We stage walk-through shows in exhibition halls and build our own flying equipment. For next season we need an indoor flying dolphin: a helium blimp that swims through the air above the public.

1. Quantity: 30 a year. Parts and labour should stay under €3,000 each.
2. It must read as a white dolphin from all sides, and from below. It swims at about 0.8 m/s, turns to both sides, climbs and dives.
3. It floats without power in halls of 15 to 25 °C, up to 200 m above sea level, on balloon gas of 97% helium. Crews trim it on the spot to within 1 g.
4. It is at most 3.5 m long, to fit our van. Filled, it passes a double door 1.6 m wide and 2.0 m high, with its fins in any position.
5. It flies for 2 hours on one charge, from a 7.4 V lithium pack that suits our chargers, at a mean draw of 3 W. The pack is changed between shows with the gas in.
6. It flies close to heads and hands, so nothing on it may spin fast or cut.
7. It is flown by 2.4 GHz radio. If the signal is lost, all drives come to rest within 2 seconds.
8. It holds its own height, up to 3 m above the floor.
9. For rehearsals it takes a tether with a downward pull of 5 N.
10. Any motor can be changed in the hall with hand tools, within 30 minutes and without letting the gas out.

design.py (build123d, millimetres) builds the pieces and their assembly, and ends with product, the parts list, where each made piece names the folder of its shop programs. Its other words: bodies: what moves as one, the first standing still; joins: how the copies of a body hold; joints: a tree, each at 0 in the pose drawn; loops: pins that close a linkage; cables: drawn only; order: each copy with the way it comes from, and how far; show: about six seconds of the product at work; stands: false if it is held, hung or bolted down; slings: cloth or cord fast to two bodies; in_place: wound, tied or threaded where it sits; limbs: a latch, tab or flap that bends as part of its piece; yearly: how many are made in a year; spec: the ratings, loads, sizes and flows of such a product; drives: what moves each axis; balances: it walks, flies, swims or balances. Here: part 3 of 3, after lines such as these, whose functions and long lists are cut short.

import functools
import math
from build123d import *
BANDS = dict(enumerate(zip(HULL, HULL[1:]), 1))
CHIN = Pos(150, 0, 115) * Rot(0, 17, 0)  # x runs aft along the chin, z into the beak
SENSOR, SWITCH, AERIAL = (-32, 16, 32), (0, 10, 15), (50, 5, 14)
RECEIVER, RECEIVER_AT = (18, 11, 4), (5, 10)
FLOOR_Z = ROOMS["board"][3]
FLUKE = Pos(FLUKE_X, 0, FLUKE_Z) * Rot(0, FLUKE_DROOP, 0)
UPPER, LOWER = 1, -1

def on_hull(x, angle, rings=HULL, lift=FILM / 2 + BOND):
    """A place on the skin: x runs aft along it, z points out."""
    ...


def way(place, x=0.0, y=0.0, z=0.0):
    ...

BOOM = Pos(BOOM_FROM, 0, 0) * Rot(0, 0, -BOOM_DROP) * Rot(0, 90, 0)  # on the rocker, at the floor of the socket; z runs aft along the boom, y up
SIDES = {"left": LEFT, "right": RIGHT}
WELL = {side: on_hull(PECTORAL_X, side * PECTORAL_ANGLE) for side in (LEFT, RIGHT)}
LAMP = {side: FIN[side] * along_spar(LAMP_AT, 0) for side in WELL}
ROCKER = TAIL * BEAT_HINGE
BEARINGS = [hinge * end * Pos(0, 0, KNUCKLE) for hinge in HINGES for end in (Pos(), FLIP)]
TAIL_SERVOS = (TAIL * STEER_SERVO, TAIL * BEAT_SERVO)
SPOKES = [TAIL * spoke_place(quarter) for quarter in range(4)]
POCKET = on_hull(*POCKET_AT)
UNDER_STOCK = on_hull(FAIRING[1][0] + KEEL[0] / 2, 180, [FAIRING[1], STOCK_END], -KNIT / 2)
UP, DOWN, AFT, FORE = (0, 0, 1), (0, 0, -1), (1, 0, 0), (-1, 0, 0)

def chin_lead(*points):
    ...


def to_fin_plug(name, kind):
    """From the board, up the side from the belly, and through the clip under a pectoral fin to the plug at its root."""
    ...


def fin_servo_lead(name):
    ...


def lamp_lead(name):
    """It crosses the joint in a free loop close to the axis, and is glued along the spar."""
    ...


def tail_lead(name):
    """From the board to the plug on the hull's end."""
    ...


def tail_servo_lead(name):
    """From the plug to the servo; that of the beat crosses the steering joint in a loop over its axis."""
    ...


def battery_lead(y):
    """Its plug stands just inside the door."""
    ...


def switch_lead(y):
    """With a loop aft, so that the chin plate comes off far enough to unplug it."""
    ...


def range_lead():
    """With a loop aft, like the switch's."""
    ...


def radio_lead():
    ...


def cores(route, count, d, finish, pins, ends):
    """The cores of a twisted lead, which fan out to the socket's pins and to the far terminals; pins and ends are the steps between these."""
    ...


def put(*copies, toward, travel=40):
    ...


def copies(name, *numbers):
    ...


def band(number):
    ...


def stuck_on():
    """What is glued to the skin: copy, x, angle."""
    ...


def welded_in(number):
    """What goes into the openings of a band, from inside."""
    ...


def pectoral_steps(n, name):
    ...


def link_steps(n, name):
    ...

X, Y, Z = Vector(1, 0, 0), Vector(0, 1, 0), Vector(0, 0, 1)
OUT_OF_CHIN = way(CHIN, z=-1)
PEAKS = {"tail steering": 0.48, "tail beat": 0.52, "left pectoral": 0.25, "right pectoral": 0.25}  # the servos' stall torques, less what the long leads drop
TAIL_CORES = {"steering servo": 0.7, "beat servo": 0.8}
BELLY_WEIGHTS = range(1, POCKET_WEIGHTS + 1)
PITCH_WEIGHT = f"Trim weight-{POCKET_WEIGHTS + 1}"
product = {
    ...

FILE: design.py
    # Rails: the battery gives 7.4 V, 4 A at most, through the 5 A fuse and the power switch, which cuts every drive.
    #   6 V, 5 A from the step-down converter: two tail servos (1.3 A at stall, each through its plug on the hull's end), two fin servos (0.7 A, plugs at the roots), receiver.
    #     Each servo lead has its own resettable fuse, which holds 1.1 A (tail) or 0.75 A (fins); a short at the far end draws 4.5 A, and trips it within a second.
    #   3.3 V, 0.1 A from the linear regulator: microcontroller, inertial sensor, barometer, range sensor.
    # Each servo has its driver and potentiometer inside, and three twisted cores (ground, 6 V, pulse) from its own keyed socket: 26 AWG for the beat, else 28.
    # Each tip lamp has two cores from the 6 V rail, through a resistor for 10 mA and a plug at the root; receiver (serial) and range sensor (I2C) have four cores each.
    # Each lead ends in a plug on the board; the plugs' housings are not drawn
    # The transmitter arms the drives; without its signal the fins centre and the beat stops within a second.
    "cables": [
        *(core for name, d in TAIL_CORES.items() for core in cores(tail_lead(name), 3, d, "white plastic", way(CHIN, y=1) * 2.54, Y * 2)),
        *(core for (name, d), servo in zip(TAIL_CORES.items(), TAIL_SERVOS) for core in cores(tail_servo_lead(name), 3, d, "white plastic", Y * 2, way(servo, y=1))),
        *(core for name in SIDES for core in cores(to_fin_plug(name, "servo"), 3, 0.7, "white plastic", way(CHIN, y=1) * 2.54, X * 1.5)),
        *(core for name, side in SIDES.items() for core in cores(fin_servo_lead(name), 3, 0.7, "white plastic", X * 1.5, way(WELL[side], x=1))),
        *(core for name in SIDES for core in cores(to_fin_plug(name, "lamp"), 2, 0.5, "white plastic", way(CHIN, x=1) * 2, X * 2)),
        *(core for name, side in SIDES.items() for core in cores(lamp_lead(name), 2, 0.5, "white plastic", X * 2, way(LAMP[side], x=1) * 2.5)),
        *({"d": 1.8, "finish": finish, "through": battery_lead(y)} for y, finish in ((2.5, "red plastic"), (-2.5, "black plastic"))),
        *({"d": 1.6, "finish": "red plastic", "through": switch_lead(y)} for y in (2.5, -2.5)),
        *cores(range_lead(), 4, 0.6, "grey plastic", way(CHIN, x=1) * 2, way(CHIN, x=1)),
        *cores(radio_lead(), 4, 0.6, "grey plastic", way(CHIN, x=1) * 1.5, way(CHIN, y=1)),
        {"d": 2, "finish": "black rubber", "through": chin_lead(((RECEIVER_AT[0], RECEIVER_AT[1] - 6, FLOOR_Z - RECEIVER[2]), DOWN), ((16, 4, 11), AFT), ((AERIAL[0] - 8, 0, 10), AFT), ((AERIAL[0], 0, 2), DOWN),
                                                                 ((AERIAL[0], 0, -8), DOWN), ((AERIAL[0] - 9, 0, -16), FORE), ((-8, 0, -15), (-1, 0, 0.1)))},  # the aerial
    ],
    "order": [
        # The hull is welded slack, from the beak to the open tail, and filled before anything is stuck on; it is drawn filled throughout
        {"put": ["Beak-1"]},
        put("Jaw-1", toward=-Z),
        *(step for number in BANDS for step in (put(band(number), toward=X), *welded_in(number))),
        put("Rear diaphragm-1", toward=X),
        put("Rear hoop-1", toward=X),
        *(put(copy, toward=way(on_hull(x, angle), z=1), travel=50) for copy, x, angle in stuck_on()),
        {"group": "ballast", "steps": [{"put": ["Ballast pocket-1"]}, put(*copies("Trim weight", *BELLY_WEIGHTS), toward=way(POCKET, z=-1)), put("Trim putty-1", toward=way(POCKET, z=1))]},
        put("@ballast", toward=way(POCKET, z=1)),
        {"group": "dorsal", "steps": [{"put": ["Dorsal fin-1"]}, put("Dorsal rib-1", toward=Y), put(*copies("Dorsal foot tab", 1, 3), toward=-Y), put(*copies("Dorsal foot tab", 2, 4), toward=Y)]},
        put("@dorsal", toward=Z),
        *(step for n, name in enumerate(SIDES, 1) for step in pectoral_steps(n, name)),
        {"group": "yoke", "steps": [
            {"put": ["Yoke-1"]},
            *(put(f"Bearing outer ring-{n}", f"Bearing inner ring-{n}", toward=way(seat, z=1), travel=10) for n, seat in enumerate(BEARINGS, 1)),
            put("Insert-1", toward=-Z), put("Tail servo-2", "Tail servo horn-2", toward=X), put(*copies("Servo screw", 7, 8), toward=-Y),
            {"group": "rocker", "steps": [{"put": ["Rocker-1"]}, put(*copies("Insert", 2, 3), toward=-Y)]},
            put("@rocker", toward=X), put("Hinge pin-2", toward=Y), put(*copies("E-clip", 3, 4), toward=-X, travel=8),
            *link_steps(2, "beat pushrod")]},
        {"group": "tail drive", "steps": [
            {"put": ["Tail frame-1"]}, put("Tail servo-1", "Tail servo horn-1", toward=X), put(*copies("Servo screw", 5, 6), toward=-Z),
            put("@yoke", toward=X), put("Hinge pin-1", toward=Z), put(*copies("E-clip", 1, 2), toward=X, travel=6),
            *link_steps(1, "steering pushrod"), put("Tail cup-1", toward=-X),
            *(put(f"{piece}-{n}", toward=way(place, z=1)) for n, place in enumerate(SPOKES, 1) for piece in ("Tail spoke", "Rim anchor"))]},
        put(*copies("Tail plug", 1, 2), toward=X),
        put("@tail drive", toward=X),
        put(PITCH_WEIGHT, toward=X),
        {"group": "flukes", "steps": [
            {"put": ["Flukes-1"]}, put(*copies("Fluke batten", 1, 2, 3, 4), toward=way(FLUKE, z=1)),
            put(*copies("Front rib", 1, 2), *copies("Rear rib", 1, 2), toward=way(FLUKE, z=1)), put("Fluke root-1", toward=way(FLUKE, z=1)),
            put("Fluke boom-1", toward=way(ROCKER * BOOM, z=-1)),
            *(put(copy, toward=way(FLUKE, z=face), travel=150) for copy, face in (("Upper stock cover-1", UPPER), ("Lower stock cover-1", LOWER), ("Stock tip-1", LOWER))),
            put("Keel strip-1", toward=way(UNDER_STOCK, z=1))]},
        put("@flukes", toward=way(ROCKER * BOOM, z=1), travel=120),
        put("Clamp screw-1", toward=Y),
        {"put": ["Tail fairing-1"], "in_place": "wound"},
        {"put": ["Fairing tape-1"], "in_place": "wound"},
        {"group": "tray", "steps": [
            {"put": ["Equipment tray-1"]}, put(*copies("Insert", 4, 5, 6, 7), toward=OUT_OF_CHIN), put("Receiver-1", "Controller board-1", toward=OUT_OF_CHIN, travel=50),
            put(*copies("Board screw", 1, 2, 3, 4), toward=OUT_OF_CHIN, travel=50), put("Aerial grommet-1", "Harness grommet-1", toward=OUT_OF_CHIN)]},
        put("@tray", toward=OUT_OF_CHIN, travel=90),
        {"group": "chin plate", "steps": [{"put": ["Chin plate-1"]}, put("Range sensor-1", "Power switch-1", toward=OUT_OF_CHIN), put("Switch nut-1", toward=-OUT_OF_CHIN)]},
        put("@chin plate", toward=OUT_OF_CHIN),
        put(*copies("Cover screw", 3, 4), toward=OUT_OF_CHIN),
        put("Battery-1", toward=OUT_OF_CHIN, travel=90),
        put("Battery door-1", toward=OUT_OF_CHIN),
        put(*copies("Cover screw", 1, 2), toward=OUT_OF_CHIN),
    ],
    "show": [{"move": {"tail steering": steer, "tail beat": beat, "fluke bending": -0.7 * beat, "left pectoral": left, "right pectoral": right}, "seconds": 0.7}
             for steer, beat, left, right in ((0, 28, 0, 0), (0, -28, 0, 0), (-25, 22, 30, -25), (-25, -22, 30, -25), (0, 28, 0, 0), (25, -22, -25, 30), (25, 22, -25, 30), (0, -28, 35, 35), (0, 0, 0, 0))],
    # Mass: an estimate, with leads, seams, glue, 80 g of weights and 5 g of putty; the hull holds 629 litres of helium, which lift 652 g at 20 C at sea level.
    # Without ballast it weighs 566 g, and so still flies at 25 C, 300 m up, on 97% helium (600 g of lift); seven cells stay free for a cool hall.
    # As trimmed, the centre of gravity lies about 135 under that of the gas.
    "spec": {"grams": 651, "size": [3070, 1165, 925], "volts": 7.4, "watts": 3, "run_hours": 2,
             "loads": [*({"joint": joint, "newton_metres": peak} for joint, peak in PEAKS.items()), {"on": "Tether eye-1", "newtons": 5, "way": [0, 0, -1]}]},
}
